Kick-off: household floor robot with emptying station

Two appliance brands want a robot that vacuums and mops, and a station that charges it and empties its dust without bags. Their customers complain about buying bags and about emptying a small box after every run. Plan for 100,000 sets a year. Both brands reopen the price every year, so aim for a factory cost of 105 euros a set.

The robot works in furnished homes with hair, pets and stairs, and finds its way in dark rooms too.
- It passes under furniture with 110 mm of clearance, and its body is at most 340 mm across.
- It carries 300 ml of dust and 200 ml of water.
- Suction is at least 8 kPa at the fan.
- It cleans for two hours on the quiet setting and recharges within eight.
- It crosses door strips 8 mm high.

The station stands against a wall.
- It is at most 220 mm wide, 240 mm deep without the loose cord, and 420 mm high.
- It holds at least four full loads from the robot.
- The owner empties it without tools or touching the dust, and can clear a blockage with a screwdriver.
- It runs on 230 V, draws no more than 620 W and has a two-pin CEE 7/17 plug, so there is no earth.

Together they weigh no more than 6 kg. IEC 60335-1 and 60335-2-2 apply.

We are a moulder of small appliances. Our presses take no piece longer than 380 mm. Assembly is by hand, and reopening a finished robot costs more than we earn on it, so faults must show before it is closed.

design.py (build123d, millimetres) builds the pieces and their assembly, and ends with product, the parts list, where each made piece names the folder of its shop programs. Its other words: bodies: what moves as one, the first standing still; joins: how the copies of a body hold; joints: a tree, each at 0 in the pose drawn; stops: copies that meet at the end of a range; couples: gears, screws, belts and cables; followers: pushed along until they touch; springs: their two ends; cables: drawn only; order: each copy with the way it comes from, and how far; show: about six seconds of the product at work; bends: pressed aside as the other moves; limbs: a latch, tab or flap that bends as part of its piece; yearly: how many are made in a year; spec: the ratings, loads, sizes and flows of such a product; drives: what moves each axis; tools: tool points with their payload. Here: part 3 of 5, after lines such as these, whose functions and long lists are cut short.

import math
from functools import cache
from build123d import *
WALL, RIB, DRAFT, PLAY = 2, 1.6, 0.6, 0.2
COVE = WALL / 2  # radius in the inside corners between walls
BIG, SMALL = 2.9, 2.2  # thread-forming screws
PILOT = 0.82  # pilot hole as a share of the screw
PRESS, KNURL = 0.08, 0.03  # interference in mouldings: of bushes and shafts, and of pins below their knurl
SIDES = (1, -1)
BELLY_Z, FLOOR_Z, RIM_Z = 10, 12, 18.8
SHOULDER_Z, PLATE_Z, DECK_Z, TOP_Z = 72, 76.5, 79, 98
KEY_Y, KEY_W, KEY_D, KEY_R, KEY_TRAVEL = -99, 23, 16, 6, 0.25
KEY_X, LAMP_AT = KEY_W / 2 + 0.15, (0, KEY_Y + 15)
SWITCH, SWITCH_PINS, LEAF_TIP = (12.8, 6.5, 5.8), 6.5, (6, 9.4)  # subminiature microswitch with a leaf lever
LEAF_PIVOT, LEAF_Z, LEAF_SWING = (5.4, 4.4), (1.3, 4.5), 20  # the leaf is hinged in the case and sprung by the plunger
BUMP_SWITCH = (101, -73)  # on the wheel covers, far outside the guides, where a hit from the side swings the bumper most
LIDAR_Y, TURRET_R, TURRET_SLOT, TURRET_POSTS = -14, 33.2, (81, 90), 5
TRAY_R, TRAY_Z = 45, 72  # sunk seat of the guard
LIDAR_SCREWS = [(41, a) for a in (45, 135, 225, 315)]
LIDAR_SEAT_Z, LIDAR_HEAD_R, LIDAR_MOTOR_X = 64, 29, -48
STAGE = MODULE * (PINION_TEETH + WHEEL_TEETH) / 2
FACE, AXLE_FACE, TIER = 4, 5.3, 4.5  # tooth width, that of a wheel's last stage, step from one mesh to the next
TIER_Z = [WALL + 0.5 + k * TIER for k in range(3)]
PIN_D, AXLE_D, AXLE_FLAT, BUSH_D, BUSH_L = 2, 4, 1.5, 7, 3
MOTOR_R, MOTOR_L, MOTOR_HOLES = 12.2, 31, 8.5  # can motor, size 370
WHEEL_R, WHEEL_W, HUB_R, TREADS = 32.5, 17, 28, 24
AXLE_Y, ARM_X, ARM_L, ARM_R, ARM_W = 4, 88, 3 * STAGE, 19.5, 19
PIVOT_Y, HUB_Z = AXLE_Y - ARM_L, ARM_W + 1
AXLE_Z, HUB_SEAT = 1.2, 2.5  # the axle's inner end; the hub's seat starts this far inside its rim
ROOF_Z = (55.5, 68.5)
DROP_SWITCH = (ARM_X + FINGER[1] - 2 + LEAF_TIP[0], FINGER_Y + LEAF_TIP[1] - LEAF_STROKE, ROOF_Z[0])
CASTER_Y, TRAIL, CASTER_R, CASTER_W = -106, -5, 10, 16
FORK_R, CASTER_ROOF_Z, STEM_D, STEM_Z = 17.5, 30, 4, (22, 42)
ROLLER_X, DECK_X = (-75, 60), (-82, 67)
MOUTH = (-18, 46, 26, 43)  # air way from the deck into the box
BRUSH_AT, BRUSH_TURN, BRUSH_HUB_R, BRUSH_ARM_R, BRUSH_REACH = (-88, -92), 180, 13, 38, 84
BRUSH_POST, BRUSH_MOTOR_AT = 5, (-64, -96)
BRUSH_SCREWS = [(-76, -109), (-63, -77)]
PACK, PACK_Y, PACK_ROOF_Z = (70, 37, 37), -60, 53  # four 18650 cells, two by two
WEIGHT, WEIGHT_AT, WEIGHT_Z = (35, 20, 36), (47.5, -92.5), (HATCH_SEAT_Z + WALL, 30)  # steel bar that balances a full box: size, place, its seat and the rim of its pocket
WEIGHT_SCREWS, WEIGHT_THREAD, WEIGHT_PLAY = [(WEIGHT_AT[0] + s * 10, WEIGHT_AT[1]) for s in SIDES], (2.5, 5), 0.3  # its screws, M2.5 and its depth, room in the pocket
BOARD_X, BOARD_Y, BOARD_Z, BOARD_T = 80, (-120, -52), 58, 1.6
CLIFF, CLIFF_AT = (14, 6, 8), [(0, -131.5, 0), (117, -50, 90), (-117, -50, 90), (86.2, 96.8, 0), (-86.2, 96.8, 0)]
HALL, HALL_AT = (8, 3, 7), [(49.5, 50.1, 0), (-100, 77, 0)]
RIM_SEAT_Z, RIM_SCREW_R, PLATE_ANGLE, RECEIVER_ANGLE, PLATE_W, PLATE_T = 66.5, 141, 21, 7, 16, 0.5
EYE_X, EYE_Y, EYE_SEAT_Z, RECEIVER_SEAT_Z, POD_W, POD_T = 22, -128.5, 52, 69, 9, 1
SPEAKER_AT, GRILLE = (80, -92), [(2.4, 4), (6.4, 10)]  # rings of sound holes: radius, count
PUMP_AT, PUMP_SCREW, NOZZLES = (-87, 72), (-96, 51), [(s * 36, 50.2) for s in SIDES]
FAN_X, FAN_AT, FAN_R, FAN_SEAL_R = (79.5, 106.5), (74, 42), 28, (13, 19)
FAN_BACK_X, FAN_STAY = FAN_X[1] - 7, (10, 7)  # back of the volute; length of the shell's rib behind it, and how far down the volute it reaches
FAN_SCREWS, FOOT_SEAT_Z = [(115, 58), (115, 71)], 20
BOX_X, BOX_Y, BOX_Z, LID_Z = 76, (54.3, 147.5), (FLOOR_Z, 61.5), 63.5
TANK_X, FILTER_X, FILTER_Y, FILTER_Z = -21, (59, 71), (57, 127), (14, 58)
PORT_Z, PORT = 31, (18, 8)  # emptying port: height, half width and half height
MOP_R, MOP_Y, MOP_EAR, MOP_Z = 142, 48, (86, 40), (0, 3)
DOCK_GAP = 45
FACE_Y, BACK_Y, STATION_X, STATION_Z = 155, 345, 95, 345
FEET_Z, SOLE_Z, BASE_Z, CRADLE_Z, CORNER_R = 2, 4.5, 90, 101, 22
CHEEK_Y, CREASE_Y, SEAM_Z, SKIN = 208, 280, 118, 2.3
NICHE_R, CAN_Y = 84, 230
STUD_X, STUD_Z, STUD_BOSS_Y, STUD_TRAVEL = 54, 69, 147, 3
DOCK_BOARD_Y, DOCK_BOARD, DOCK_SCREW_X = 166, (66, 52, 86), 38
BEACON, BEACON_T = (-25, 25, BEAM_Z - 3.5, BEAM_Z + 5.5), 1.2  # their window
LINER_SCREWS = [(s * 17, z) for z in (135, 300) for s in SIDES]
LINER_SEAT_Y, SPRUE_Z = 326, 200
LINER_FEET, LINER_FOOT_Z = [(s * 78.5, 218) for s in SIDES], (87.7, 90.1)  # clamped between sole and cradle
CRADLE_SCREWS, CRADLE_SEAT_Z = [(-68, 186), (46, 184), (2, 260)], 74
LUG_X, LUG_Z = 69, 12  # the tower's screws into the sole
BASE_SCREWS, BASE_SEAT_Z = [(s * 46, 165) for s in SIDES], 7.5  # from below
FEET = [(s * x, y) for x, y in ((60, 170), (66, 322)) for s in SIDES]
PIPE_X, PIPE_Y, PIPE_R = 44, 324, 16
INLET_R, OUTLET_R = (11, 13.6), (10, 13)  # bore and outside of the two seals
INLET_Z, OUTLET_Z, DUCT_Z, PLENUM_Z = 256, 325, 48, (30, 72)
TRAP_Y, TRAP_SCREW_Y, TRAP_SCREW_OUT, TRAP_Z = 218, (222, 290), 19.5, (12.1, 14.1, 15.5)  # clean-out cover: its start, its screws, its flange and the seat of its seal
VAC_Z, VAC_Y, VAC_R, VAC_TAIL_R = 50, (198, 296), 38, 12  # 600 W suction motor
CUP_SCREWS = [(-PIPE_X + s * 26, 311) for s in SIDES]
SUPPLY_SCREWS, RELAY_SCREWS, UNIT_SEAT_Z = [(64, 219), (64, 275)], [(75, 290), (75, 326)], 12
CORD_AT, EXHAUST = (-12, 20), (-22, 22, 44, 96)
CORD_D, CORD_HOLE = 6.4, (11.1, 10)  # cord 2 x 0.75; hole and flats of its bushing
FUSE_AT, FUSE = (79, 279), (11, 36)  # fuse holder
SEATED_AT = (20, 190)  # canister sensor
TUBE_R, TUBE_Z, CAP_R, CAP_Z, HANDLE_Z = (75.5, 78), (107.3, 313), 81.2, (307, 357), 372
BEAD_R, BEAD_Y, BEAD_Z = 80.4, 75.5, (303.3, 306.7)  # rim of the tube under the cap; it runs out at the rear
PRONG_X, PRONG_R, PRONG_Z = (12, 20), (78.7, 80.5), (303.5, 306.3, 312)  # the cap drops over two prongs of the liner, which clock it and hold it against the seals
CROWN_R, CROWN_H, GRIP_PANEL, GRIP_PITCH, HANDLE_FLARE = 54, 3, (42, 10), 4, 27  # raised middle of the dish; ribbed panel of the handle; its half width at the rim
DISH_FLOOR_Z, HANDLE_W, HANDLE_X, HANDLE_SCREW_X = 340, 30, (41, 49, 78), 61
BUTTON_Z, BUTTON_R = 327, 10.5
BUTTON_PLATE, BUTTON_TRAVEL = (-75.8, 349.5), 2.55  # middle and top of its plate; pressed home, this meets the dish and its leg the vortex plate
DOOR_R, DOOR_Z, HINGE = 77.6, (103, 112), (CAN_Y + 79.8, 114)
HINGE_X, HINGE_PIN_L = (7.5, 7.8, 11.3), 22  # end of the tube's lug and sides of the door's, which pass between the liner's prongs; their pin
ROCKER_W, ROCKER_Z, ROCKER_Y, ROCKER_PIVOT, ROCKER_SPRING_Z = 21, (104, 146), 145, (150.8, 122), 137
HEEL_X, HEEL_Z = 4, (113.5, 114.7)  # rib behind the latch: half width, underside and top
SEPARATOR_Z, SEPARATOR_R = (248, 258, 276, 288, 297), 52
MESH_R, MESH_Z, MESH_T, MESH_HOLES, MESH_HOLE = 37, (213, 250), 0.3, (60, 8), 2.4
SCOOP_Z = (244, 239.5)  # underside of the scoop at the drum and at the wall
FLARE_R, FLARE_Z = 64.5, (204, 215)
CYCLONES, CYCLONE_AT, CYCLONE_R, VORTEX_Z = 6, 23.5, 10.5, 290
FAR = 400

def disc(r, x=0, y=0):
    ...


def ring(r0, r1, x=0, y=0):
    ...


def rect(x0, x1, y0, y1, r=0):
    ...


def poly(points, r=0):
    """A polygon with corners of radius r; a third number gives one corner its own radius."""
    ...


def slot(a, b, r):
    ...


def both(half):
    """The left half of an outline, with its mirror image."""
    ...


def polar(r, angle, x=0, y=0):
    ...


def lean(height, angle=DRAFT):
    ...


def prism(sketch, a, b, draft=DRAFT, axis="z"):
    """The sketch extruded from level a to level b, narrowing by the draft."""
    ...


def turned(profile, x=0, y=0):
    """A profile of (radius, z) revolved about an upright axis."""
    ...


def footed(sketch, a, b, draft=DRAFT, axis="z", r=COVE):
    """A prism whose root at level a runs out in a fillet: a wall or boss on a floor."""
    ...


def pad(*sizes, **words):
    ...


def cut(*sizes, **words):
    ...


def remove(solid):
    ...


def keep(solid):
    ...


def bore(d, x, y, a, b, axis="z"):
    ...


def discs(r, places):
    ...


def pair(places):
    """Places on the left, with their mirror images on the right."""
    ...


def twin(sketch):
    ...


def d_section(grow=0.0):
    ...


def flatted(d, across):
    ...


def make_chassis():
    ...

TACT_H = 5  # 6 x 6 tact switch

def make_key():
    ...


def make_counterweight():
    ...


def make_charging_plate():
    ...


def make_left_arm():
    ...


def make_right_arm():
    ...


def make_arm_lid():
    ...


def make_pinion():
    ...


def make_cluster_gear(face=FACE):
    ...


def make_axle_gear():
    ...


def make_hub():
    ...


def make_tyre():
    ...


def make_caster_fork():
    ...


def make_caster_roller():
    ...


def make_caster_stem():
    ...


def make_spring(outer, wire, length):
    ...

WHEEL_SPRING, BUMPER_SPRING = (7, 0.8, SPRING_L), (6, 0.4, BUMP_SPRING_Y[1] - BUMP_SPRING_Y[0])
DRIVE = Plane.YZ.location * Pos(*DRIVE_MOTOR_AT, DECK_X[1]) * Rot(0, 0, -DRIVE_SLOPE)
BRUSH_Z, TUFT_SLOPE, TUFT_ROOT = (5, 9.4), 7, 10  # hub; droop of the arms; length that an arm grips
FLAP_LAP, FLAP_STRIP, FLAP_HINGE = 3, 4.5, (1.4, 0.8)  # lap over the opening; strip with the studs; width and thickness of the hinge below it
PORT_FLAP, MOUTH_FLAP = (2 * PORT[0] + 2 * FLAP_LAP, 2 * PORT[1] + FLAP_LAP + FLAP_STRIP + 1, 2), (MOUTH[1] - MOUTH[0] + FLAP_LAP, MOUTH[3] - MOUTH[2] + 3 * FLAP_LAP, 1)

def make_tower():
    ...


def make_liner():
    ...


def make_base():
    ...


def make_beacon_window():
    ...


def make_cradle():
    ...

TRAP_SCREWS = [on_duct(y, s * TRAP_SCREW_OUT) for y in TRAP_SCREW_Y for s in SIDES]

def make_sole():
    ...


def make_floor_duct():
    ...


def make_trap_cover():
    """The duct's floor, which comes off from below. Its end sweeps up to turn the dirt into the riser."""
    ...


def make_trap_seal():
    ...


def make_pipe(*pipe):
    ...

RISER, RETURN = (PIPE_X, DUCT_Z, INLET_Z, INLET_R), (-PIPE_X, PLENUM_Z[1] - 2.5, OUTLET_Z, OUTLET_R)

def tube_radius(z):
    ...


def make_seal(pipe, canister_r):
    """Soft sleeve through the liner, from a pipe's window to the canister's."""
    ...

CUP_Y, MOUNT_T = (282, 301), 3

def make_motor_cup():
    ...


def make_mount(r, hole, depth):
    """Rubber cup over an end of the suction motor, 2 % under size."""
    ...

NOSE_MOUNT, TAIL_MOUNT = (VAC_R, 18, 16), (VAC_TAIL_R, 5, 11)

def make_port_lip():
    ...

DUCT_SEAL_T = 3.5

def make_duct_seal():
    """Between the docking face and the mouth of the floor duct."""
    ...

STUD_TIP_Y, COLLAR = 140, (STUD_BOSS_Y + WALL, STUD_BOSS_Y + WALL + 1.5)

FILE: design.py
STUD_PROFILE = [(r, y - STUD_TIP_Y) for r, y in ((0, STUD_TIP_Y), (1.6, STUD_TIP_Y + 0.2), (2.9, STUD_TIP_Y + 0.9), (3.5, STUD_TIP_Y + 2), (3.5, COLLAR[0]), (5, COLLAR[0]), (5, COLLAR[1]), (2.5, COLLAR[1]), (2.5, DOCK_BOARD_Y - STUD_TRAVEL), (1.9, DOCK_BOARD_Y - STUD_TRAVEL), (1.9, DOCK_BOARD_Y + 4), (0, DOCK_BOARD_Y + 4))]
STUD_SPRING = (7, 0.5, DOCK_BOARD_Y - COLLAR[1])


def make_contact_stud():
    with BuildPart() as p:
        add(turned(STUD_PROFILE))
    return p.part


DOCK_OUTLINE = (-DOCK_BOARD[0], DOCK_BOARD[0], DOCK_BOARD[1] - STUD_Z, DOCK_BOARD[2] - STUD_Z)


def make_station_board():
    with BuildPart() as p:
        pad(rect(*DOCK_OUTLINE), 0, BOARD_T, 0)
        for s in SIDES:
            bore(2.7, s * DOCK_SCREW_X, 0, 0, BOARD_T)
            bore(4.2, s * STUD_X, 0, 0, BOARD_T)
    return p.part


EXHAUST_PAD = (EXHAUST[1] - EXHAUST[0] + 2, EXHAUST[3] - EXHAUST[2] + 6, 8)


def make_exhaust_filter():
    with BuildPart() as p:
        pad(rect(-EXHAUST_PAD[0] / 2, EXHAUST_PAD[0] / 2, 0, EXHAUST_PAD[1], 2), 0, EXHAUST_PAD[2], 0)
    return p.part


# Canister, about its own axis
BORE_R, LEDGE_R, CATCH_Z = 74.5, 76, (307.2, 310.5)  # the tube below and above the separator's ledge; window of the button's hook
PIVOT, KNUCKLE = (ROCKER_PIVOT[0] - CAN_Y, ROCKER_PIVOT[1]), (HINGE[0] - CAN_Y, HINGE[1])
KNUCKLE_ROOT_Y = math.sqrt(DOOR_R**2 - (sum(HINGE_X[1:]) / 2) ** 2)  # where the door's lugs stand on its rim
KEY_RIB = (2, 8)  # half width and height of the rib that clocks the separator
SNAP_Z, SNAP_R = (309.5, 312), 80.2  # lug at the rear, on which the cap is hooked


def tube_room():
    step = SEPARATOR_Z[3]
    room = turned([(0, TUBE_Z[0] - 1), (TUBE_R[0] - 2.3, TUBE_Z[0] - 1), (BORE_R, step), (LEDGE_R, step), (LEDGE_R + 0.3, TUBE_Z[1] + 1), (0, TUBE_Z[1] + 1)])
    return room - prism(rect(-KEY_RIB[0], KEY_RIB[0], BORE_R + 0.1, CAP_R), step, step + KEY_RIB[1])


def tube_inlet():
    return prism(disc(INLET_R[0], PIPE_X, INLET_Z), 80, 45, axis="y")


def make_tube():
    with BuildPart() as p:
        add(turned([(0, TUBE_Z[0]), (TUBE_R[0], TUBE_Z[0]), (TUBE_R[1], TUBE_Z[1]), (0, TUBE_Z[1])]))
        pad(disc(BEAD_R) & rect(-FAR, FAR, -FAR, BEAD_Y), *BEAD_Z, 0)
        for (y, z), half in ((PIVOT, 2), (KNUCKLE, HINGE_X[0])):  # lugs for the latch and the door
            for s in SIDES:
                pad(slot((y, z), (math.copysign(70, y), z), 2.7), 0, s * half, axis="x")
            bore(PIN_D + 0.1, y, z, -half, half, "x")
        for s in SIDES:  # cores out the root of the hinge's lug
            cut(disc(0.9, TUBE_R[0] + 1.1, KNUCKLE[1]), s * HINGE_X[0], 0, axis="x")
        pad(poly([(70, SNAP_Z[0]), (SNAP_R, SNAP_Z[0]), (SNAP_R, SNAP_Z[0] + 1), (TUBE_R[1] - 0.2, SNAP_Z[1]), (70, SNAP_Z[1])]), -4, 4, 0, "x")  # the cap hooks on here
        cut(rect(-FAR, -70, *CATCH_Z), -7, 7, 0, "x")  # the button's hook catches here
        remove([tube_room(), tube_inlet()])
    return p.part


def door_pin_hole():
    return prism(disc((PIN_D - KNURL) / 2, *KNUCKLE), -12, 12, 0, "x")


def make_door():
    (z0, z1), (_, x0, x1), y = DOOR_Z, HINGE_X, KNUCKLE_ROOT_Y
    with BuildPart() as p:
        add(turned([(0, z0), (66, z0), (66, CRADLE_Z), (67.6, CRADLE_Z), (67.6, z0), (DOOR_R, z0), (DOOR_R - 0.1, z1), (TUBE_R[0] + 0.4, z1), (TUBE_R[0] + 0.3, z0 + WALL, COVE), (0, z0 + WALL)]))
        cut(rect(-x0, x0, 70, FAR), z1, z1 - 1, 0)
        for s in SIDES:
            pad(poly([(y - 1.4, z0), (y + 1, z0), (KNUCKLE[0] + 2.6, z0 + 5), (KNUCKLE[0] + 2.5, KNUCKLE[1] + 2.7, 2), (y - 0.6, KNUCKLE[1] + 2.7), (y - 1.4, z1)]), s * x0, s * x1, 0, "x")
        remove(door_pin_hole())
        z = ROCKER_Z[0] + 2.8
        pad(poly([(1 - DOOR_R, z), (-DOOR_R - 2.3, z), (-DOOR_R - 2.3, z + 0.8), (-DOOR_R + 0.2, z + 4.5), (1 - DOOR_R, z + 4.5)]), -6, 6, 0, "x")  # the latch hooks under this
        pad(ring(3.05, 3 + RIB, SEATED_AT[0], SEATED_AT[1] - CAN_Y), z0 + WALL, z0 + WALL + 3, 0)  # holds the magnet
    return p.part


def make_gasket(r0, r1, t):
    with BuildPart() as p:
        pad(ring(r0, r1), 0, t, 0)
    return p.part


# Rings of closed-cell foam: radii, free thickness. Each is squeezed by about 30 %
DOOR_SEAL, CONE_SEAL, FAN_SEAL = (71, TUBE_R[0], 3.5), (8, 14, 3.5), (*FAN_SEAL_R, 5.3)
SEPARATOR_SEAL, FILTER_SEAL = (BORE_R - 2.1, BORE_R + 0.9, 3), (56, 69, 3)


def latch_pin_hole():
    return prism(disc((PIN_D - KNURL) / 2, *PIVOT), -12, 12, 0, "x")


def make_latch():
    (z0, z1), half, y = ROCKER_Z, ROCKER_W / 2, ROCKER_Y - CAN_Y
    outline = lambda i: poly([(-half + i, z0 + 2.8 * bool(i)), (half - i, z0 + 2.8 * bool(i)), (half - i, z1 - i, half - i - 0.1), (-half + i, z1 - i, half - i - 0.1)])
    with BuildPart() as p:
        pad(outline(0), y + 5, y, 2, "y")
        cut(outline(RIB), y + 5, y + WALL, 2, "y")
        cut(disc(half - 2.5, 0, z1 - half), y, y + 0.4, 0, "y")  # thumb rest
        pad(poly([(y + 4, z0 + 0.3), (y + 5.2, z0 + 0.3), (y + 7, z0 + 2.3), (y + 7, z0 + 2.8), (y + 4, z0 + 2.8)]), -6, 6, 0, "x")  # hook, with its ramp
        for s in SIDES:
            pad(rect(s * 2.2, s * 4.4, PIVOT[1] - 3, PIVOT[1] + 3), y + WALL, PIVOT[0] + 2.3, axis="y")
        pad(disc(1.9, 0, ROCKER_SPRING_Z), y + WALL, y + WALL + 2, 0, "y")
        pad(rect(-HEEL_X, HEEL_X, *HEEL_Z), y + WALL, -tube_radius(HEEL_Z[1]), axis="y")  # rests on the tube, so that the closing door meets the hook's ramp
        remove(latch_pin_hole())
    return p.part


LATCH_SPRING = (6, 0.5, CAN_Y - tube_radius(ROCKER_SPRING_Z) - ROCKER_Y - WALL)


def make_separator():
    r, (z0, z1, z2, z3, z4), t, band = SEPARATOR_R, SEPARATOR_Z, 1.8, SEPARATOR_SEAL[0]
    outer = [(MESH_R + 0.05, z0 - 1), (MESH_R + t, z0 - 1), (r, z1), (r + 0.3, z2, t / 2), (band - 0.15, z2), (band, z3), (LEDGE_R - 0.5, z3), (LEDGE_R - 0.4, z4)]
    inner = [(LEDGE_R - 1.9, z4), (LEDGE_R - 2, VORTEX_Z), (band - t, VORTEX_Z), (band - t - 0.15, z2 + t, t / 2), (r + 0.3 - t, z2 + t, 1.5 * t), (r - t, z1 + 1, t / 2), (MESH_R + 2, MESH_Z[1] + 1.5), (MESH_R - 1.5, MESH_Z[1] + 1.5), (MESH_R - 1.5, MESH_Z[1]), (MESH_R + 0.05, MESH_Z[1])]
    with BuildPart() as p:
        add(turned(outer + inner))
        cut(rect(-KEY_RIB[0] - 0.3, KEY_RIB[0] + 0.3, LEDGE_R - 2.2, FAR), z4, z3)  # takes the tube's rib
    return p.part


def scoop_floor(up):
    """All that lies under the scoop's floor, which falls toward the wall, or under a level so much higher."""
    return turned([(0, 200), (FAR, 200), (FAR, SCOOP_Z[1] + up), (BORE_R, SCOOP_Z[1] + up), (SEPARATOR_R, SCOOP_Z[0] + up), (0, SCOOP_Z[0] + up)])


def make_scoop():
    """With the separator above it and the tube outside, a closed scroll: it leads the air from the inlet on to the wall's tangent."""
    x, start = SEPARATOR_R + 0.9, PIPE_X - INLET_R[0] - 4.5
    edge = lambda t: [(start + t, 69, 0), (x + t, 14, 30 + t), (x + t, -2, 0)]
    with BuildPart() as p:
        pad(poly([*edge(0), (CAP_R, -2, 0), (CAP_R, 69, 0)]), SCOOP_Z[1] - 1, SEPARATOR_Z[2])
        remove(prism(poly([*edge(2.4)[:2], (x + 2.4, -9, 0), (FAR, -9, 0), (FAR, 69, 0)]), SCOOP_Z[1] - 1, SEPARATOR_Z[2] + 1, -DRAFT) - scoop_floor(WALL))
        remove(scoop_floor(0))
        keep(prism(disc(BORE_R - 0.8), SCOOP_Z[1] - 1, SEPARATOR_Z[2] + 1))
    return p.part


MESH_GAP = 0.3  # degrees left open at the welded seam


def mesh_holes():
    """Angle and height of each hole."""
    around, rows = MESH_HOLES
    pitch = 2 * math.pi * MESH_R / (around + 1)
    return [((k + 1) * 360 / (around + 1), (MESH_Z[1] - MESH_Z[0]) / 2 + (j - (rows - 1) / 2) * pitch) for k in range(around) for j in range(rows)]


def make_mesh():
    with BuildPart() as p:
        revolve(Plane.XZ * rect(MESH_R - MESH_T, MESH_R, 0, MESH_Z[1] - MESH_Z[0]).face(), Axis.Z, 360 - MESH_GAP)
        punch = prism(rect(-MESH_HOLE / 2, MESH_HOLE / 2, -MESH_HOLE / 2, MESH_HOLE / 2), MESH_R - 0.5, MESH_R + 0.1, 0, "x").solid()
        remove(Part([Rot(0, 0, angle) * Pos(0, 0, z) * punch for angle, z in mesh_holes()]))
    return p.part


def make_flare():
    """Skirt under the mesh; its floor takes the tips of the fine cyclones."""
    z0, z1 = FLARE_Z
    with BuildPart() as p:
        add(turned([(0, z1 - 4), (MESH_R + 3, z1 - 4), (FLARE_R - 1.8, z0 + 2), (FLARE_R - 1.7, z0), (FLARE_R, z0), (FLARE_R - 0.2, z0 + 3.6), (MESH_R + 2, z1), (MESH_R + 0.05, z1), (MESH_R + 0.05, MESH_Z[0]), (0, MESH_Z[0])]))
        with PolarLocations(CYCLONE_AT, CYCLONES):
            cut(disc(4.6), z0, z1, 0)
    return p.part

def make_dust_cone():
    top, foot = FLARE_Z[1] - 4, TUBE_Z[0]
    with BuildPart() as p:
        add(turned([(11.5, foot), (12.5, 192, RIB), (31, top - 3), (31, top - RIB), (35, top - RIB), (35, top), (29.4, top), (29.4, top - 2.2, RIB / 2), (10.9, 192.8, 2 * RIB), (9.9, foot)]))
    return p.part


def make_cyclones():
    z, r, tip = SEPARATOR_Z[2] + 1.8, CYCLONE_R, FLARE_Z[1] - 4
    with BuildPart() as p:
        pad(ring(11.5, SEPARATOR_R + 5), z, z + RIB, 0)
        with PolarLocations(CYCLONE_AT, CYCLONES):
            add(turned([(0, tip), (4.3, tip), (r, z - 12), (r + 0.2, z, RIB / 2), (r + 1.1, z), (r + 1.1, z + RIB), (r + 0.2, z + RIB, RIB / 2), (r + 0.1, VORTEX_Z), (0, VORTEX_Z)]))
            remove(turned([(0, tip), (3, tip), (r - 1.5, z - 12), (r - 1.2, VORTEX_Z), (0, VORTEX_Z)]))
            cut(rect(-r - 1, -3, 3, 8), VORTEX_Z, z + RIB, 1)  # tangential inlet
    return p.part


HEPA, SEAT_GAP = (69.5, VORTEX_Z + 6, 308), 2  # radius, underside, top; room for a seal on each face
SEAT_R, SEAT_Y = 67, -60  # the walls that bear on these seals are flat in front, behind the button


def filter_seat():
    outline = lambda i: disc(SEAT_R - i) & rect(-FAR, FAR, SEAT_Y + i, FAR)
    return outline(0) - outline(WALL)


def make_vortex_plate():
    with BuildPart() as p:
        pad(disc(LEDGE_R - 2.45), VORTEX_Z, VORTEX_Z + RIB, 0)
        pad(filter_seat(), VORTEX_Z + RIB, HEPA[1] - SEAT_GAP)
        pad(ring(HEPA[0] + 0.1, HEPA[0] + 1.8), VORTEX_Z + RIB, CATCH_Z[1])  # centres the filter, ends the button's stroke
        with PolarLocations(CYCLONE_AT, CYCLONES):
            pad(disc(5.4), VORTEX_Z, VORTEX_Z - 15)
            cut(disc(4.1), VORTEX_Z + RIB, VORTEX_Z - 15)
    return p.part


def button_hole():
    return prism(disc(BUTTON_R + 0.45, 0, BUTTON_Z), -CAP_R - 1, -CAP_R + 5, 0, "y")


def cap_windows():
    return prism(disc(OUTLET_R[0], -PIPE_X, OUTLET_Z), 80, 30, axis="y") + prism(rect(-4.5, 4.5, SNAP_Z[0] - 0.1, SNAP_Z[1] + 0.5), CAP_R + 1, CAP_R - 4, 0, "y")


def make_cap():
    (z0, z1), r, floor = CAP_Z, CAP_R, DISH_FLOOR_Z
    with BuildPart() as p:
        x, top = CROWN_R - CROWN_H, floor + CROWN_H
        crown = [(CROWN_R, floor, COVE), (x, top), (0, top), (0, top - WALL), (x - 0.8, top - WALL, COVE), (CROWN_R - 0.8, floor - WALL, COVE + WALL)]
        add(turned([(r, z0), (r - 0.55, z1), (71, z1), (69.5, floor + 2), (67.5, floor, COVE), *crown, (68.3, floor - WALL), (71.2, floor + 1.5), (72.8, z1 - WALL, COVE), (r - 3.35, z1 - WALL, COVE), (r - 2.8, z0)]))
        sector = lambda r0, r1, grow: ring(r0, r1) & twin(rect(PRONG_X[0] - grow, PRONG_X[1] + grow, 0, FAR))
        pad(sector(r - 1.2, PRONG_R[1] + 2.1, 2), z0, PRONG_Z[2] + 2.2)  # pockets for the liner's prongs
        cut(sector(LEDGE_R, PRONG_R[1] + 0.15, 0.3), z0, PRONG_Z[2] + 0.4)
        add(footed(filter_seat(), floor - WALL, HEPA[2] + SEAT_GAP))  # shuts the clean air off from the button and the cap's rim
        pad(twin(rect(3.7, 5.3, SEAT_Y - 2, SEAT_Y + 1)), floor - WALL, BUTTON_Z - 4)  # locate the button's spring
        for s in SIDES:
            bore(BIG + 0.3, s * HANDLE_SCREW_X, 0, floor - WALL, floor)
        remove([button_hole(), cap_windows()])
    return p.part


def make_outlet_sleeve():
    """Carries the clean air across the cap's rim, from its inner wall to its outlet"""
    with BuildPart() as p:
        pad(ring(OUTLET_R[0], OUTLET_R[0] + 1.6, -PIPE_X, OUTLET_Z), 20, CAP_R, 0, "y")
        keep(prism(ring(SEAT_R - 0.4, CAP_R - 2.7), 0, FAR, 0))
    return p.part


def handle_plan(inset):
    (_, x1, x2), half, wide = HANDLE_X, HANDLE_W / 2 - inset, HANDLE_FLARE - inset
    return poly(both([(x1, -half, 30 + inset), (x2 + 2, -wide), (x2 + 2, wide), (x1, half, 30 + inset)]))


HANDLE_FOOT_Z = DISH_FLOOR_Z + 0.3


def handle_arch():
    (x0, x1, x2), z, top, foot = HANDLE_X, CAP_Z[1], HANDLE_Z, HANDLE_FOOT_Z
    return poly(both([(x1, top, 8), (x2, z + 1), (x2, z), (68, z), (65.5, foot), (x1 + 10, foot), (x0, top - 8, 5)]))


def handle_cone():
    """The round that the legs keep in the cap's dish, and the grip above it."""
    x, z, top = HANDLE_X[2], CAP_Z[1], HANDLE_Z + 4
    return turned([(0, DISH_FLOOR_Z), (65.4, DISH_FLOOR_Z), (67.9, z), (x - 0.1, z), (x - 0.1, z + 1), (x - 20, top), (0, top)])


def make_handle():
    (_, x1, x2), z, top, foot = HANDLE_X, CAP_Z[1], HANDLE_Z, HANDLE_FOOT_Z
    hollow = prism(poly(both([(x2 - 4, 300), (x2 - 4, z + 0.4), (x1 - 0.5, top - 2.2)])), -FAR, FAR, 0, "y")
    screws, panel = pair([(HANDLE_SCREW_X, 0)]), rect(-GRIP_PANEL[0], GRIP_PANEL[0], -GRIP_PANEL[1], GRIP_PANEL[1], 6)
    with BuildPart() as p:
        add(prism(handle_arch(), -FAR, FAR, 0, "y") & prism(handle_plan(0), DISH_FLOOR_Z, top + 1, 1))
        keep(handle_cone())
        room = hollow & prism(handle_plan(2.2) & disc(71), DISH_FLOOR_Z, top, 1)
        remove(room.fillet(COVE, [e for e in room.edges() if e.bounding_box().min.Z > z and abs(e.center().Y) > 1]) - prism(discs(BIG + 0.2, screws), top, DISH_FLOOR_Z))
        ribs = [Pos(k * GRIP_PITCH, 0) * Rot(0, 0, -35) * rect(-1, 1, -10, 10) for k in range(-8, 9)]
        cut(panel - ribs, top, top - 0.4, 0)
        add(turned([(71.2, z), (CAP_R - 0.6, z), (CAP_R - 0.7, z + 1), (CAP_R - 2, z + 2.2), (75, z + 2.2), (71.2, z + 0.8)]))  # trim ring
        pad(discs(BIG - 0.4, screws), foot, DISH_FLOOR_Z, 0)
        cut(discs(PILOT * BIG / 2, screws), DISH_FLOOR_Z, z + 4)
    return p.part


BUTTON_Y = (-CAP_R - 0.6, -LEDGE_R + 0.1)  # face, and the front of its leg
BUTTON_SPRING = (7, 0.5, SEAT_Y - BUTTON_Y[0] - WALL)


def make_button():
    (face, leg), (y, z), t = BUTTON_Y, BUTTON_PLATE, 2.2
    low, high = CATCH_Z[0] + 0.3, CATCH_Z[1] - 0.1
    with BuildPart() as p:
        pad(disc(BUTTON_R, 0, BUTTON_Z), y, face, axis="y")
        collar = disc(13.8, 0, BUTTON_Z) & rect(-FAR, FAR, TUBE_Z[1] + 0.6, FAR)  # bears on the cap from inside
        pad(collar + rect(-4, 4, BUTTON_Z, z, 1), y + t / 2, y - t / 2, 0, "y")
        pad(rect(-6, 6, low, BUTTON_Z - BUTTON_R + 1), leg, leg + t, 0, "y")
        pad(poly([(leg, low), (leg - 0.3, low), (leg - 2, high - 0.8), (leg - 2, high), (leg, high)]), -6, 6, 0, "x")  # hook, with its ramp
        cut(disc(BUTTON_R - RIB, 0, BUTTON_Z), leg + t, face + WALL, axis="y")
        pad(disc(2, 0, BUTTON_Z), face + WALL, y + t / 2, axis="y")  # guides the spring
    return p.part


# Bought parts, drawn to their outer sizes
def make_screw(d, length):
    head, high = 1.9 * d, 0.83 * d
    with BuildPart() as p:
        add(turned([(0, -length), (0.1 * d, -length), (d / 2, 0.8 * d - length), (d / 2, 0), (head / 2, 0), (head / 2, 0.55 * high), (head / 3, high), (0, high)]))
        with PolarLocations(0, 2, angular_range=180):
            cut(rect(-d / 2, d / 2, -0.12 * d, 0.12 * d), high, high / 2, 0)
    return p.part


def make_motor_screw():
    with BuildPart() as p:
        add(turned([(0, -5), (1.25, -5), (1.25, 0), (2.5, 0), (2.5, 1.2), (1.6, 2.1), (0, 2.1)]))
    return p.part


def make_rod(d, length):
    with BuildPart() as p:
        add(turned([(0, 0), (d / 2 - 0.2, 0), (d / 2, 0.2), (d / 2, length - 0.2), (d / 2 - 0.2, length), (0, length)]))
    return p.part


def make_axle():
    """Round where it runs in the bushes; the flat drives the hub."""
    with BuildPart() as p:
        pad(disc(AXLE_D / 2), 0, HUB_Z + HUB_SEAT - AXLE_Z, 0)
        pad(d_section(), 0, HUB_Z + WHEEL_W - AXLE_Z, 0)
    return p.part


def make_motor_can():
    with BuildPart() as p:
        pad(disc(MOTOR_R), 0, -MOTOR_L, 0)
        pad(disc(3.1), 0, 1.5, 0)
        pad(disc(MOTOR_R - 1), -MOTOR_L, -MOTOR_L - 1.6, 0)  # Hall board
        bore(PIN_D + 0.1, 0, 0, 2, -FAR)
        for s in SIDES:
            bore(2.5, 0, s * MOTOR_HOLES, 0, -3.6)
    return p.part


def make_motor_shaft():
    with BuildPart() as p:
        pad(disc(PIN_D / 2), TIER_Z[1] + FACE + 0.4, -MOTOR_L - 2, 0)
        pad(disc(7), -MOTOR_L - 2, -MOTOR_L - 4.5, 0)  # magnet disc
    return p.part


def make_gearmotor():
    with BuildPart() as p:
        pad(slot(BRUSH_AT, BRUSH_MOTOR_AT, 10) + disc(14, *BRUSH_MOTOR_AT), FOOT_SEAT_Z + WALL, 36, 0)
        for at in BRUSH_SCREWS:
            pad(slot(at, BRUSH_MOTOR_AT, 3.5), FOOT_SEAT_Z, FOOT_SEAT_Z + WALL, 0)
            bore(SMALL + 0.3, *at, 0, 36)
        pad(disc(MOTOR_R, *BRUSH_MOTOR_AT), 36, 53, 0)
        pad(disc(6, *BRUSH_AT), 15.3, 36, 0)
        bore(5.1, *BRUSH_AT, 15, 30)
    return p.part


def make_brush_post():
    half = BRUSH_POST / 2
    with BuildPart() as p:
        pad(disc(half), 15, 29.9, 0)
        pad(poly(both([(half - 0.6, BRUSH_Z[0] + 0.3), (half + 0.5, BRUSH_Z[0] + 2), (half + 0.5, BRUSH_Z[0] + 2.4), (half, BRUSH_Z[0] + 2.4), (half, 15)])), -half, half, 0, "y")
        cut(rect(-0.8, 0.8, -half, half), 0, 13, 0)
    return p.part


def make_tuft():
    """Nylon bristles, bent flatter by the floor."""
    r0 = BRUSH_ARM_R - TUFT_ROOT - 0.8
    z = lambda r: BRUSH_Z[0] + 2.9 - lean(r - BRUSH_HUB_R + 1, TUFT_SLOPE)
    side = poly([(r0, z(r0)), (58, z(58)), (BRUSH_REACH, 0.7), (BRUSH_REACH, 0.1), (58, z(58) - 1.2), (r0, z(r0) - 1.5)])
    with BuildPart() as p:
        pad(poly([(r0, -1), (BRUSH_ARM_R, -1), (BRUSH_REACH, -4.5), (BRUSH_REACH, 4.5), (BRUSH_ARM_R, 1), (r0, 1)]), 0, BELLY_Z, 0)
        keep(prism(side, -9, 9, 0, "y"))
    return p.part


def make_lidar_base():
    z = LIDAR_SEAT_Z
    with BuildPart() as p:
        pad(disc(34), z - 4, TRAY_Z - WALL - 0.5, 0)
        pad(slot((0, 0), (LIDAR_MOTOR_X, 0), 12.5), z - 4, z, 0)
        pad(slot((0, 0), (LIDAR_MOTOR_X, 0), 7), z, TRAY_Z - WALL - 0.5, 0)  # belt guard
        pad(disc(MOTOR_R, LIDAR_MOTOR_X, 0), z - 4, z - 17, 0)  # motor
        for at in LIDAR_SCREWS:
            pad(slot((0, 0), polar(*at), 4), z - WALL, z, 0)
            bore(SMALL + 0.3, *polar(*at), z - WALL, z)
        bore(25.1, 0, 0, z - 2, TRAY_Z)
    return p.part


def make_lidar_head():
    z = sum(TURRET_SLOT) / 2
    with BuildPart() as p:
        add(turned([(0, LIDAR_SEAT_Z - 1.9), (12.5, LIDAR_SEAT_Z - 1.9), (12.5, TRAY_Z - WALL), (LIDAR_HEAD_R, TRAY_Z - WALL), (LIDAR_HEAD_R, TOP_Z - 5), (LIDAR_HEAD_R - 1, TOP_Z - 4), (0, TOP_Z - 4)]))
        for y, d in ((-13, 5), (9, 8)):  # laser and receiving lens
            bore(d, y, z, 21, LIDAR_HEAD_R + 1, "x")
    return p.part


def make_fan_housing():
    (x0, x1), (y, z) = FAN_X, FAN_AT
    with BuildPart() as p:
        pad(disc(FAN_R, y, z) + rect(y, y + FAN_R, z, z + 20), x0, FAN_BACK_X, 0, "x")
        pad(disc(16, y, z), FAN_BACK_X, x1, 0, "x")
        pad(rect(x1 - 8, FAN_SCREWS[0][0] + 4, FAN_SCREWS[0][1] - 4, FAN_SCREWS[1][1] + 4), FOOT_SEAT_Z, FOOT_SEAT_Z + WALL, 0)
        cut(disc(FAN_R - WALL, y, z) + rect(y, y + FAN_R, z + 6, z + 18), x0 + WALL, FAN_BACK_X - WALL, 0, "x")
        bore(2 * FAN_SEAL_R[0] - 2, y, z, x0, x0 + WALL, "x")
        bore(3.1, y, z, x0, x1 - 1, "x")
        for at in FAN_SCREWS:
            bore(SMALL + 0.3, *at, FOOT_SEAT_Z, FOOT_SEAT_Z + WALL)
    return p.part


def make_impeller(r, height, shaft):
    with BuildPart() as p:
        pad(disc(r), 0, 1.2, 0)
        pad(disc(1.5), height - 2, -shaft, 0)
        with PolarLocations(0, 9):
            pad(Pos(0.45 * r, 0) * Rot(0, 0, 45) * rect(0, 0.6 * r, -0.5, 0.5), 1.2, height, 0)
    return p.part


def make_suction_motor():
    length = VAC_Y[1] - VAC_Y[0]
    with BuildPart() as p:
        add(turned([(0, 0), (VAC_TAIL_R, 0), (VAC_TAIL_R, 9), (24, 11), (24, 28), (31, 28), (31, length - 30), (VAC_R, length - 28), (VAC_R, length), (16, length), (16, length - 1), (VAC_R - 1, length - 1), (VAC_R - 1, length - 14), (1.55, length - 14), (1.55, 3), (0, 3)]))
        pad(rect(-6, 6, -35, 35), 14, 26, 0)  # brush holders
        bore(3.1, 0, 0, 3, length - 5)
    return p.part


def make_block(size, r=0.0):
    with BuildPart() as p:
        pad(rect(-size[0] / 2, size[0] / 2, -size[1] / 2, size[1] / 2, r), 0, size[2], 0)
    return p.part


def make_flanged(size, holes, d):
    """A module along y with a screw tab at each end."""
    with BuildPart() as p:
        add(make_block(size, 2))
        pad(slot((0, -holes / 2), (0, holes / 2), 4), 0, WALL, 0)
        for s in SIDES:
            bore(d, 0, s * holes / 2, 0, WALL)
    return p.part


def make_pod(width, reach):
    """An infrared sensor that looks along +y, with a screw tab."""
    with BuildPart() as p:
        pad(rect(-width / 2, width / 2, 3.5, reach), -3.3, 3, 0)
        pad(rect(-3.5, 3.5, -3.5, 3.5), -POD_T, 0, 0)
        bore(SMALL + 0.3, 0, 0, -POD_T, 0)
    return p.part


def make_pack():
    with BuildPart() as p:
        pad(rect(-PACK[1] / 2, PACK[1] / 2, 0, PACK[2], 9), -PACK[0] / 2, PACK[0] / 2, 0, "x")
    return p.part


def make_pump():
    x, y = PUMP_AT
    with BuildPart() as p:
        pad(disc(6, x, FOOT_SEAT_Z + 6), y - 16, y + 14, 0, "y")
        pad(slot(PUMP_SCREW, (x, y - 10), 3.5), FOOT_SEAT_Z, FOOT_SEAT_Z + WALL, 0)
        for dz in (3.5, 8.5):
            pad(disc(1.3, x, FOOT_SEAT_Z + dz), y - 16, y - 21, 0, "y")
        bore(SMALL + 0.3, *PUMP_SCREW, FOOT_SEAT_Z, FOOT_SEAT_Z + WALL)
    return p.part


def make_valve():
    with BuildPart() as p:
        add(turned([(0.8, 0), (3, 0), (3, 5), (1.4, 5), (1.4, 9), (0.8, 9)]))
    return p.part


def make_valve_socket():
    with BuildPart() as p:
        pad(ring(1.1, 4.05), 0, 6, 0)
    return p.part


def make_switch():
    length, depth, high = SWITCH
    with BuildPart() as p:
        pad(rect(-length / 2, length / 2, -1.5, depth - 1.5), 0, high, 0)
        for x in (-5, 0, 5):
            pad(rect(x - 0.25, x + 0.25, -4, -1.5), 2.3, 3.5, 0)
        for s in SIDES:
            bore(2, s * SWITCH_PINS / 2, 0, 0, high)
        cut(rect(LEAF_PIVOT[0] - 0.6, LEAF_PIVOT[0] + 0.4, LEAF_PIVOT[1] - 0.6, depth), *LEAF_Z, 0)
    return p.part


def make_leaf():
    (x, y), top = LEAF_TIP, SWITCH[1] - 1.5
    x0, x1, root = LEAF_PIVOT[0] - 0.15, LEAF_PIVOT[0] + 0.15, LEAF_PIVOT[1] - 0.5
    with BuildPart() as p:
        pad(poly([(x1, root), (x1, top + 0.7), (1.5 - x, y), (-x - 1.5, y), (-x - 1.5, y - 0.3), (1.4 - x, y - 0.3), (x0, top + 0.5), (x0, root)]), *LEAF_Z, 0)
    return p.part


def make_tact_case():
    with BuildPart() as p:
        add(make_block((6, 6, 3.5)))
        bore(3.6, 0, 0, 2 - KEY_TRAVEL, 3.5)
    return p.part


def make_filter():
    """Pleated element in its frame."""
    (x0, x1), (y0, y1), (z0, z1) = FILTER_X, FILTER_Y, FILTER_Z
    with BuildPart() as p:
        pad(rect(x0, x1, y0, y1), z0, z1, 0)
        for y in range(y0 + 5, y1 - 4, 5):
            cut(poly([(x0, y - 2), (x1 - 2, y), (x0, y + 2)]), z0 + WALL, z1 - WALL, 0)
    return p.part


def make_cord_grip():
    (d, flats), bore_r = CORD_HOLE, CORD_D / 2
    r = d / 2 - 0.1
    with BuildPart() as p:
        add(turned([(bore_r, -9), (r - 0.8, -9), (r + 0.6, -SKIN - 0.1), (r, -SKIN - 0.1), (r, 0), (bore_r, 0)]))
        keep(prism(rect(-d, d, -flats / 2 + 0.1, flats / 2 - 0.1), -9, 0, 0))
        pad(flatted(d + 3, flats + 2.4) - disc(bore_r), 0, 6, 0)
    return p.part


PLUG_CEE_D = 38.5  # largest diameter
PLUG_CEE_NOSE = 36.8  # diameter of the part that enters the socket
PLUG_CEE_DEEP = 17.5  # how far it enters the socket's recess
PLUG_CEE_PIN = 4.8  # pin diameter
PLUG_CEE_PIN_L = 19  # pin length
PLUG_CEE_APART = 19  # pins, centre to centre
PLUG_CEE_EARTH_Y = 10  # hole for a French socket's earth pin, from the middle
PLUG_CEE_SLOT = 7.5  # width of the two channels for the socket's earth clips
PLUG_CEE_FLOOR = 7  # floor of those channels, from the middle; CEE 7/17 has them deep enough to take a French earth pin too
PLUG_CEE_STRIPS = 0  # earth contact strips
PLUG_CEE_BODY = 38  # length of the body behind its face
PLUG_CEE_GRIP = [22, 15]  # width and thickness at the cord's end
PLUG_CEE_SLEEVE = 24  # length of the bend relief
PLUG_CEE_RINGS = 5  # ribs of the bend relief
PLUG_CEE_SCREW = 0  # recess of the screw in the face, 0 if moulded
PLUG_CEE_CORD = 6.4  # cord diameter (rewireable: the hole for it)
PLUG_CEE_SHOWN = 60


def make_plug_cee_plug():
    top = PLUG_CEE_BODY + PLUG_CEE_SLEEVE
    with BuildPart() as plug:
        with BuildSketch():
            Circle(PLUG_CEE_NOSE / 2)
            with Locations((-PLUG_CEE_NOSE / 2, 0), (PLUG_CEE_NOSE / 2, 0)):
                Rectangle(5, 5.4, mode=Mode.SUBTRACT)  # grooves for the socket's guide ribs
            with Locations((0, PLUG_CEE_FLOOR + 10), (0, -PLUG_CEE_FLOOR - 10)):
                Rectangle(PLUG_CEE_SLOT, 20, mode=Mode.SUBTRACT)  # channels for its earth clips
        extrude(amount=PLUG_CEE_DEEP)
        with Locations((0, PLUG_CEE_EARTH_Y, 8)):
            Cylinder(2.6, 16, mode=Mode.SUBTRACT)  # takes a French socket's earth pin
        with Locations((0, 0, PLUG_CEE_DEEP + 2)):
            Cylinder(PLUG_CEE_D / 2, 4)
        with BuildSketch(Plane.XY.offset(PLUG_CEE_DEEP + 4)):
            Circle(PLUG_CEE_D / 2)
        with BuildSketch(Plane.XY.offset(PLUG_CEE_BODY)):
            RectangleRounded(*PLUG_CEE_GRIP, 6)
        loft()
        with Locations((0, 0, PLUG_CEE_BODY + PLUG_CEE_SLEEVE / 2)):
            Cylinder(PLUG_CEE_CORD / 2 + 1, PLUG_CEE_SLEEVE)
        for k in range(PLUG_CEE_RINGS):
            with Locations((0, 0, PLUG_CEE_BODY + (k + 0.5) * PLUG_CEE_SLEEVE / PLUG_CEE_RINGS)):
                Cylinder(PLUG_CEE_CORD / 2 + 3 - 0.3 * k, 0.6 * PLUG_CEE_SLEEVE / PLUG_CEE_RINGS)
        with Locations((0, 0, top - 6)):
            Cylinder(PLUG_CEE_CORD / 2, 12, mode=Mode.SUBTRACT)
        if PLUG_CEE_SHOWN:
            with Locations((0, 0, top - 12)):
                Cylinder(PLUG_CEE_CORD / 2, PLUG_CEE_SHOWN + 12, align=(Align.CENTER, Align.CENTER, Align.MIN))
        if PLUG_CEE_SCREW:
            with Locations((0, 0, 1.5)):
                Cylinder(PLUG_CEE_SCREW / 2, 3, mode=Mode.SUBTRACT)
            with Locations((0, 0, 2.2)):
                Cylinder(PLUG_CEE_SCREW / 2 - 0.5, 2)
            with Locations((0, 0, 1.5)):
                Box(PLUG_CEE_SCREW - 1, 1, 0.8, mode=Mode.SUBTRACT)
    return plug.part


def make_plug_cee_contacts():
    with BuildPart() as contacts:
        with Locations((-PLUG_CEE_APART / 2, 0, -PLUG_CEE_PIN_L / 2), (PLUG_CEE_APART / 2, 0, -PLUG_CEE_PIN_L / 2)):
            Cylinder(PLUG_CEE_PIN / 2, PLUG_CEE_PIN_L)
        fillet(contacts.edges().group_by(Axis.Z)[0], PLUG_CEE_PIN * 0.35)
        for side in (-1, 1)[:PLUG_CEE_STRIPS]:  # earth strips, in the channels
            with Locations((0, side * (PLUG_CEE_FLOOR + 0.4), PLUG_CEE_DEEP / 2 + 0.5)):
                Box(5, 0.8, PLUG_CEE_DEEP - 1)
    return contacts.part


SPEAKER_D = 20  # outside diameter
SPEAKER_H = 4  # depth over all
SPEAKER_RIM = 1.6  # width of the gasket on the rim
SPEAKER_RIM_H = 0.5  # gasket thickness
SPEAKER_TRAY = 2  # basket depth, rim to floor
SPEAKER_FLOOR = 14.6  # diameter of the basket's floor
SPEAKER_CUP = 10  # magnet cup diameter
SPEAKER_VENT = 1.6  # vents in the floor


def make_speaker_basket():
    a, b, g = SPEAKER_D / 2 - SPEAKER_RIM - 0.8, SPEAKER_FLOOR / 2, -SPEAKER_RIM_H
    with BuildPart() as basket:
        with BuildSketch(Plane.XZ):  # 0.5 mm sheet, pressed to a tray with a flat rim
            with BuildLine():
                Polyline((0, -SPEAKER_TRAY), (b, -SPEAKER_TRAY), (a, g), (SPEAKER_D / 2, g), (SPEAKER_D / 2, g - 0.5), (a + 0.5, g - 0.5), (b + 0.4, -SPEAKER_TRAY - 0.5), (0, -SPEAKER_TRAY - 0.5), close=True)
            make_face()
        revolve(axis=Axis.Z)
        with PolarLocations((SPEAKER_CUP + SPEAKER_FLOOR) / 4, 6):
            Cylinder(SPEAKER_VENT / 2, 100, mode=Mode.SUBTRACT)
        with Locations((0, 0, -SPEAKER_H)):
            Cylinder(SPEAKER_CUP / 2, SPEAKER_H - SPEAKER_TRAY, align=(Align.CENTER, Align.CENTER, Align.MIN))  # the magnet in its cup
        fillet(basket.edges().group_by(Axis.Z)[0], 0.5)
    return basket.part


def make_speaker_cone():
    a, g, c = SPEAKER_D / 2 - SPEAKER_RIM, -SPEAKER_RIM_H, SPEAKER_CUP * 0.36
    roll, low = 0.07 * SPEAKER_D, -SPEAKER_TRAY + 0.6
    with BuildPart() as cone:
        with BuildSketch(Plane.XZ):  # rim, roll, cone and dome: one curve drawn twice, 0.25 mm apart
            with BuildLine():
                for up in (0, 0.25):
                    Line((a - 0.02, g + up), (a - 0.8, g + up))
                    ThreePointArc((a - 0.8, g + up), (a - 0.8 - roll / 2, g + up + 0.1 * roll), (a - 0.8 - roll, g + up))
                    Line((a - 0.8 - roll, g + up), (c, low + up))
                    ThreePointArc((c, low + up), (c / 2, low + up + 0.19 * c), (0, low + up + 0.25 * c))
                Line((a - 0.02, g), (a - 0.02, g + 0.25))
                Line((0, low + 0.25 * c), (0, low + 0.25 * c + 0.25))
            make_face()
        revolve(axis=Axis.Z)
    return cone.part


def make_speaker_gasket():
    with BuildPart() as gasket:
        Cylinder(SPEAKER_D / 2, SPEAKER_RIM_H, align=(Align.CENTER, Align.CENTER, Align.MAX))
        Cylinder(SPEAKER_D / 2 - SPEAKER_RIM, SPEAKER_RIM_H, align=(Align.CENTER, Align.CENTER, Align.MAX), mode=Mode.SUBTRACT)
    return gasket.part


def make_speaker_terminals():
    wide = (SPEAKER_FLOOR - SPEAKER_CUP) / 2 - 0.6
    with BuildPart() as terminals:
        with Locations((0, -(SPEAKER_FLOOR + SPEAKER_CUP) / 4, -SPEAKER_TRAY - 0.5)):
            Box(SPEAKER_CUP * 0.38, wide, 0.6, align=(Align.CENTER, Align.CENTER, Align.MAX))
        with Locations((-SPEAKER_CUP * 0.1, -(SPEAKER_FLOOR + SPEAKER_CUP) / 4, -SPEAKER_TRAY - 1.1), (SPEAKER_CUP * 0.1, -(SPEAKER_FLOOR + SPEAKER_CUP) / 4, -SPEAKER_TRAY - 1.1)):
            Cylinder(min(wide, SPEAKER_CUP * 0.2) * 0.4, 0.2, align=(Align.CENTER, Align.CENTER, Align.MAX))  # solder
    return terminals.part


# Places
UP, TO_REAR, TO_FRONT, TO_LEFT = Rot(180, 0, 0), Rot(90, 0, 0), Rot(-90, 0, 0), Rot(0, -90, 0)  # the way that a screw's shank points
ARMS = [Plane((s * ARM_X, PIVOT_Y, WHEEL_R), x_dir=(0, 1, 0), z_dir=(s, 0, 0)).location for s in SIDES]
GEARBOXES = [*ARMS, DRIVE]
DOCK, CAN = Pos(0, DOCK_GAP), Pos(0, CAN_Y)
BRUSH = Pos(*BRUSH_AT) * Rot(0, 0, BRUSH_TURN)
LEAF_LEFT, LEAF_RIGHT = Rot(0, 0, 180), Pos(0, 0, SWITCH[2]) * UP  # the way that a switch's leaf points
SWITCHES = [Pos(x, y, ROOF_Z[0]) * way for (x, y), way in zip(pair([BUMP_SWITCH, DROP_SWITCH[:2]]), (LEAF_LEFT, LEAF_RIGHT, LEAF_RIGHT, LEAF_LEFT))]
PLATES, RECEIVERS = ([Rot(0, 0, -s * angle) * Pos(0, RIM_SCREW_R, z) for s in SIDES] for angle, z in ((PLATE_ANGLE, RIM_SEAT_Z), (RECEIVER_ANGLE, RECEIVER_SEAT_Z)))
EYES = [Pos(x, EYE_Y, EYE_SEAT_Z) * Rot(0, 0, 180) for x in (EYE_X, -EYE_X, 0)]
KEYS = [Pos(s * KEY_X, KEY_Y) * Rot(0, 0, 90 - s * 90) for s in SIDES]
VAC = Pos(-PIPE_X, VAC_Y[0], VAC_Z) * TO_FRONT
CAP_X = DECK_X[0] - 0.3
AT_PORT = Pos(0, BOX_Y[1] + PORT_FLAP[2] - lean(BOX_Z[1] - PORT_Z), PORT_Z - PORT[1] - FLAP_LAP) * TO_REAR
AT_MOUTH = Pos(sum(MOUTH[:2]) / 2, BOX_Y[0] + WALL + MOUTH_FLAP[2] + lean(BOX_Z[1] - MOUTH[3]), MOUTH[2] - FLAP_LAP) * TO_REAR
PLUG, SPEAKER = Pos(-90, BACK_Y + 95, PLUG_CEE_D / 2) * Rot(0, 90, 0), Pos(*SPEAKER_AT, FLOOR_Z) * UP


def at(places, z):
    return [Pos(x, y, z) for x, y in places]


def on_wall(places, y):
    return [Pos(x, y, z) for x, z in places]


def between(places):
    """The middle of a module's two screws, and their distance."""
    (x, y0), (_, y1) = places
    return Pos(x, (y0 + y1) / 2, UNIT_SEAT_Z), y1 - y0


if __name__ == "__main__":
    big, small, small_long = make_screw(BIG, 9.5), make_screw(SMALL, 6.5), make_screw(SMALL, 9.5)
    can, shaft, motor_screw, pinion, cluster = make_motor_can(), make_motor_shaft(), make_motor_screw(), make_pinion(), make_cluster_gear()
    arm_lid, axle_gear, axle, hub, tyre = make_arm_lid(), make_axle_gear(), make_axle(), make_hub(), make_tyre()
    gear_pin, bush = make_rod(PIN_D, 18), make_gasket(AXLE_D / 2 + 0.02, BUSH_D / 2, BUSH_L)
    wheel_spring, bumper_spring, stud_spring = make_spring(*WHEEL_SPRING), make_spring(*BUMPER_SPRING), make_spring(*STUD_SPRING)
    switch, leaf, key, tact, plunger = make_switch(), make_leaf(), make_key(), make_tact_case(), make_rod(3.5, TACT_H - 2)
    plate, pod, tuft, contact = make_charging_plate(), make_pod(POD_W, 10), make_tuft(), make_contact_stud()
    cliff, hall, magnet, foot = make_block(CLIFF), make_block(HALL), make_rod(6, 3), make_rod(10, FEET_Z)
    drive_screw, big_long, filter_seal, wide_cluster = make_screw(SMALL, 19), make_screw(BIG, 13), make_gasket(*FILTER_SEAL), make_cluster_gear(AXLE_FACE)
    (supply_at, supply_holes), (relay_at, relay_holes) = between(SUPPLY_SCREWS), between(RELAY_SCREWS)
    assembly = Compound(children=[
        DOCK * make_sole(),  # Sole-1
        *[DOCK * place * foot for place in at(FEET, 0)],  # Foot
        DOCK * make_base(),  # Base-1
        *[DOCK * place * UP * big for place in at(BASE_SCREWS, BASE_SEAT_Z - WALL)],  # Base screw
        DOCK * Pos(0, FACE_Y + BEACON_T) * TO_REAR * make_beacon_window(),  # Beacon window-1
        DOCK * make_port_lip(),  # Port lip-1
        DOCK * Pos(0, FACE_Y + SKIN + DUCT_SEAL_T) * TO_REAR * make_duct_seal(),  # Duct seal-1
        *[DOCK * Pos(s * STUD_X, STUD_TIP_Y, STUD_Z) * TO_FRONT * contact for s in SIDES],  # Contact stud
        *[DOCK * Pos(s * STUD_X, COLLAR[1], STUD_Z) * TO_FRONT * stud_spring for s in SIDES],  # Contact spring
        DOCK * Pos(0, DOCK_BOARD_Y + BOARD_T, STUD_Z) * TO_REAR * make_station_board(),  # Station board-1
        *[DOCK * place * TO_FRONT * small for place in on_wall(pair([(DOCK_SCREW_X, STUD_Z)]), DOCK_BOARD_Y + BOARD_T)],  # Station board screw
        DOCK * make_floor_duct(),  # Floor duct-1
        DOCK * make_trap_cover(),  # Clean-out cover-1
        DOCK * Pos(0, 0, TRAP_Z[1]) * make_trap_seal(),  # Clean-out seal-1
        *[DOCK * place * UP * big_long for place in at(TRAP_SCREWS, TRAP_Z[0])],  # Clean-out screw
        DOCK * supply_at * make_flanged((30, 44, 28), supply_holes, BIG + 0.3),  # Power supply-1
        DOCK * relay_at * make_flanged((18, 26, 22), relay_holes, BIG + 0.3),  # Motor relay-1
        DOCK * Pos(*FUSE_AT, SOLE_Z) * make_rod(*FUSE),  # Mains fuse-1
        *[DOCK * place * big for place in at(SUPPLY_SCREWS + RELAY_SCREWS, UNIT_SEAT_Z + WALL)],  # Sole screw
        DOCK * VAC * make_suction_motor(),  # Suction motor-1
        DOCK * VAC * Pos(0, 0, VAC_Y[1] - VAC_Y[0] - 13) * make_impeller(VAC_R - 3, 10, 81),  # Suction rotor-1
        DOCK * Pos(-PIPE_X, VAC_Y[1] + MOUNT_T, VAC_Z) * TO_REAR * make_mount(*NOSE_MOUNT),  # Nose mount-1
        DOCK * Pos(-PIPE_X, VAC_Y[0] - MOUNT_T, VAC_Z) * TO_FRONT * make_mount(*TAIL_MOUNT),  # Tail mount-1
        DOCK * make_motor_cup(),  # Motor cup-1
        *[DOCK * place * big for place in at(CUP_SCREWS, PLENUM_Z[0] + 2.3)],  # Cup screw
        DOCK * make_cradle(),  # Cradle-1
        *[DOCK * place * UP * big for place in at(CRADLE_SCREWS, CRADLE_SEAT_Z - WALL)],  # Cradle screw
        DOCK * make_pipe(*RISER),  # Riser-1
        DOCK * make_pipe(*RETURN),  # Return pipe-1
        DOCK * make_seal(RISER, tube_radius(INLET_Z)),  # Inlet seal-1
        DOCK * make_seal(RETURN, CAP_R - 0.2),  # Outlet seal-1
        DOCK * make_liner(),  # Liner-1

        *[DOCK * place * UP * big_long for place in at(LINER_FEET, LINER_FOOT_Z[0] - WALL)],  # Liner screw
        DOCK * make_tower(),  # Tower-1
        *[DOCK * place * TO_FRONT * big for place in on_wall(LINER_SCREWS, LINER_SEAT_Y + WALL) + on_wall(pair([(LUG_X, LUG_Z)]), BACK_Y)],  # Tower screw
        DOCK * Pos(sum(EXHAUST[:2]) / 2, BACK_Y - SKIN, EXHAUST[2] - 5) * TO_REAR * make_exhaust_filter(),  # Exhaust filter-1
        DOCK * Pos(CORD_AT[0], BACK_Y, CORD_AT[1]) * TO_FRONT * make_cord_grip(),  # Cord grip-1
        DOCK * PLUG * make_plug_cee_plug(),  # Mains plug-1
        DOCK * PLUG * make_plug_cee_contacts(),  # Mains plug pins-1
        DOCK * CAN * make_tube(),  # Canister tube-1
        DOCK * CAN * make_door(),  # Door-1
        DOCK * CAN * Pos(0, 0, DOOR_Z[0] + WALL) * make_gasket(*DOOR_SEAL),  # Door seal-1
        DOCK * CAN * Pos(0, 0, DOOR_Z[0] + WALL) * make_gasket(*CONE_SEAL),  # Cone seal-1
        DOCK * Pos(-HINGE_PIN_L / 2, *HINGE) * Rot(0, 90, 0) * make_rod(PIN_D, HINGE_PIN_L),  # Door pin-1
        DOCK * CAN * make_latch(),  # Door latch-1
        DOCK * Pos(-10, *ROCKER_PIVOT) * Rot(0, 90, 0) * make_rod(PIN_D, 20),  # Latch pin-1
        DOCK * Pos(0, ROCKER_Y + WALL, ROCKER_SPRING_Z) * TO_FRONT * make_spring(*LATCH_SPRING),  # Latch spring-1
        DOCK * CAN * make_separator(),  # Separator-1
        DOCK * CAN * Pos(0, 0, SEPARATOR_Z[3] - SEPARATOR_SEAL[2] - 0.1) * make_gasket(*SEPARATOR_SEAL),  # Separator seal-1
        DOCK * CAN * make_scoop(),  # Inlet scoop-1
        DOCK * CAN * Pos(0, 0, MESH_Z[0]) * Rot(0, 0, 90) * make_mesh(),  # Mesh-1
        DOCK * CAN * make_flare(),  # Separator skirt-1
        DOCK * CAN * make_dust_cone(),  # Dust cone-1
        DOCK * CAN * make_cyclones(),  # Cyclone cluster-1
        DOCK * CAN * make_vortex_plate(),  # Vortex plate-1
        DOCK * CAN * Pos(0, 0, HEPA[1]) * make_rod(2 * HEPA[0], HEPA[2] - HEPA[1]),  # Canister filter-1
        *[DOCK * CAN * Pos(0, 0, z) * filter_seal for z in (HEPA[1] - FILTER_SEAL[2], HEPA[2])],  # Canister filter seal
        DOCK * CAN * make_cap(),  # Canister cap-1
        DOCK * CAN * make_outlet_sleeve(),  # Outlet sleeve-1
        DOCK * CAN * make_handle(),  # Handle-1
        *[DOCK * CAN * place * UP * big for place in at(pair([(HANDLE_SCREW_X, 0)]), DISH_FLOOR_Z - WALL)],  # Handle screw
        DOCK * CAN * make_button(),  # Release button-1
        DOCK * CAN * Pos(0, BUTTON_Y[0] + WALL, BUTTON_Z) * TO_FRONT * make_spring(*BUTTON_SPRING),  # Button spring-1
        make_chassis(),  # Chassis-1
        *[Pos(x, y, FLOOR_Z) * Rot(0, 0, turn) * cliff for x, y, turn in CLIFF_AT],  # Cliff sensor
        *[place * hall for place in [*[Pos(x, y, FLOOR_Z) for x, y, _ in HALL_AT], DOCK * Pos(*SEATED_AT, CRADLE_Z - WALL) * UP]],  # Hall sensor
        *[place * magnet for place in (Pos(HALL_AT[0][0], BOX_Y[0] + WALL + 0.5, FLOOR_Z + 6) * TO_FRONT, Pos(*HALL_AT[1][:2], MOP_Z[1] + WALL), DOCK * Pos(*SEATED_AT, DOOR_Z[0] + WALL))],  # Magnet
        SPEAKER * make_speaker_basket(),  # Speaker-1
        SPEAKER * make_speaker_cone(),  # Speaker cone-1
        SPEAKER * make_speaker_gasket(),  # Speaker gasket-1
        SPEAKER * make_speaker_terminals(),  # Speaker terminals-1
        make_counterweight(),  # Counterweight-1
        *[place * UP * motor_screw for place in at(WEIGHT_SCREWS, WEIGHT_Z[0] - WALL)],  # Weight screw
        *[place * switch for place in SWITCHES],  # Microswitch
        *[place * leaf for place in SWITCHES],  # Switch leaf
        Pos(0, CASTER_Y) * make_caster_fork(),  # Caster fork-1
        Pos(0, CASTER_Y + TRAIL, CASTER_R) * Rot(0, 90, 0) * make_caster_roller(),  # Caster roller-1
        Pos(-11, CASTER_Y + TRAIL, CASTER_R) * Rot(0, 90, 0) * make_rod(PIN_D, 22),  # Caster pin-1
        Pos(0, CASTER_Y, STEM_Z[0]) * make_caster_stem(),  # Caster stem-1
        ARMS[0] * make_left_arm(),  # Left arm-1
        ARMS[1] * make_right_arm(),  # Right arm-1
        *[place * can for place in GEARBOXES],  # Motor
        *[place * shaft for place in GEARBOXES],  # Motor shaft
        *[place * Pos(0, s * MOTOR_HOLES, WALL) * motor_screw for place in GEARBOXES for s in SIDES],  # Motor screw
        *[place * Pos(0, 0, z) * pinion for place, z in zip(GEARBOXES, (TIER_Z[0], TIER_Z[0], TIER_Z[1]))],  # Pinion
        *[arm * Pos(k * STAGE, 0, 0.5) * gear_pin for arm in ARMS for k in (1, 2)],  # Gear pin
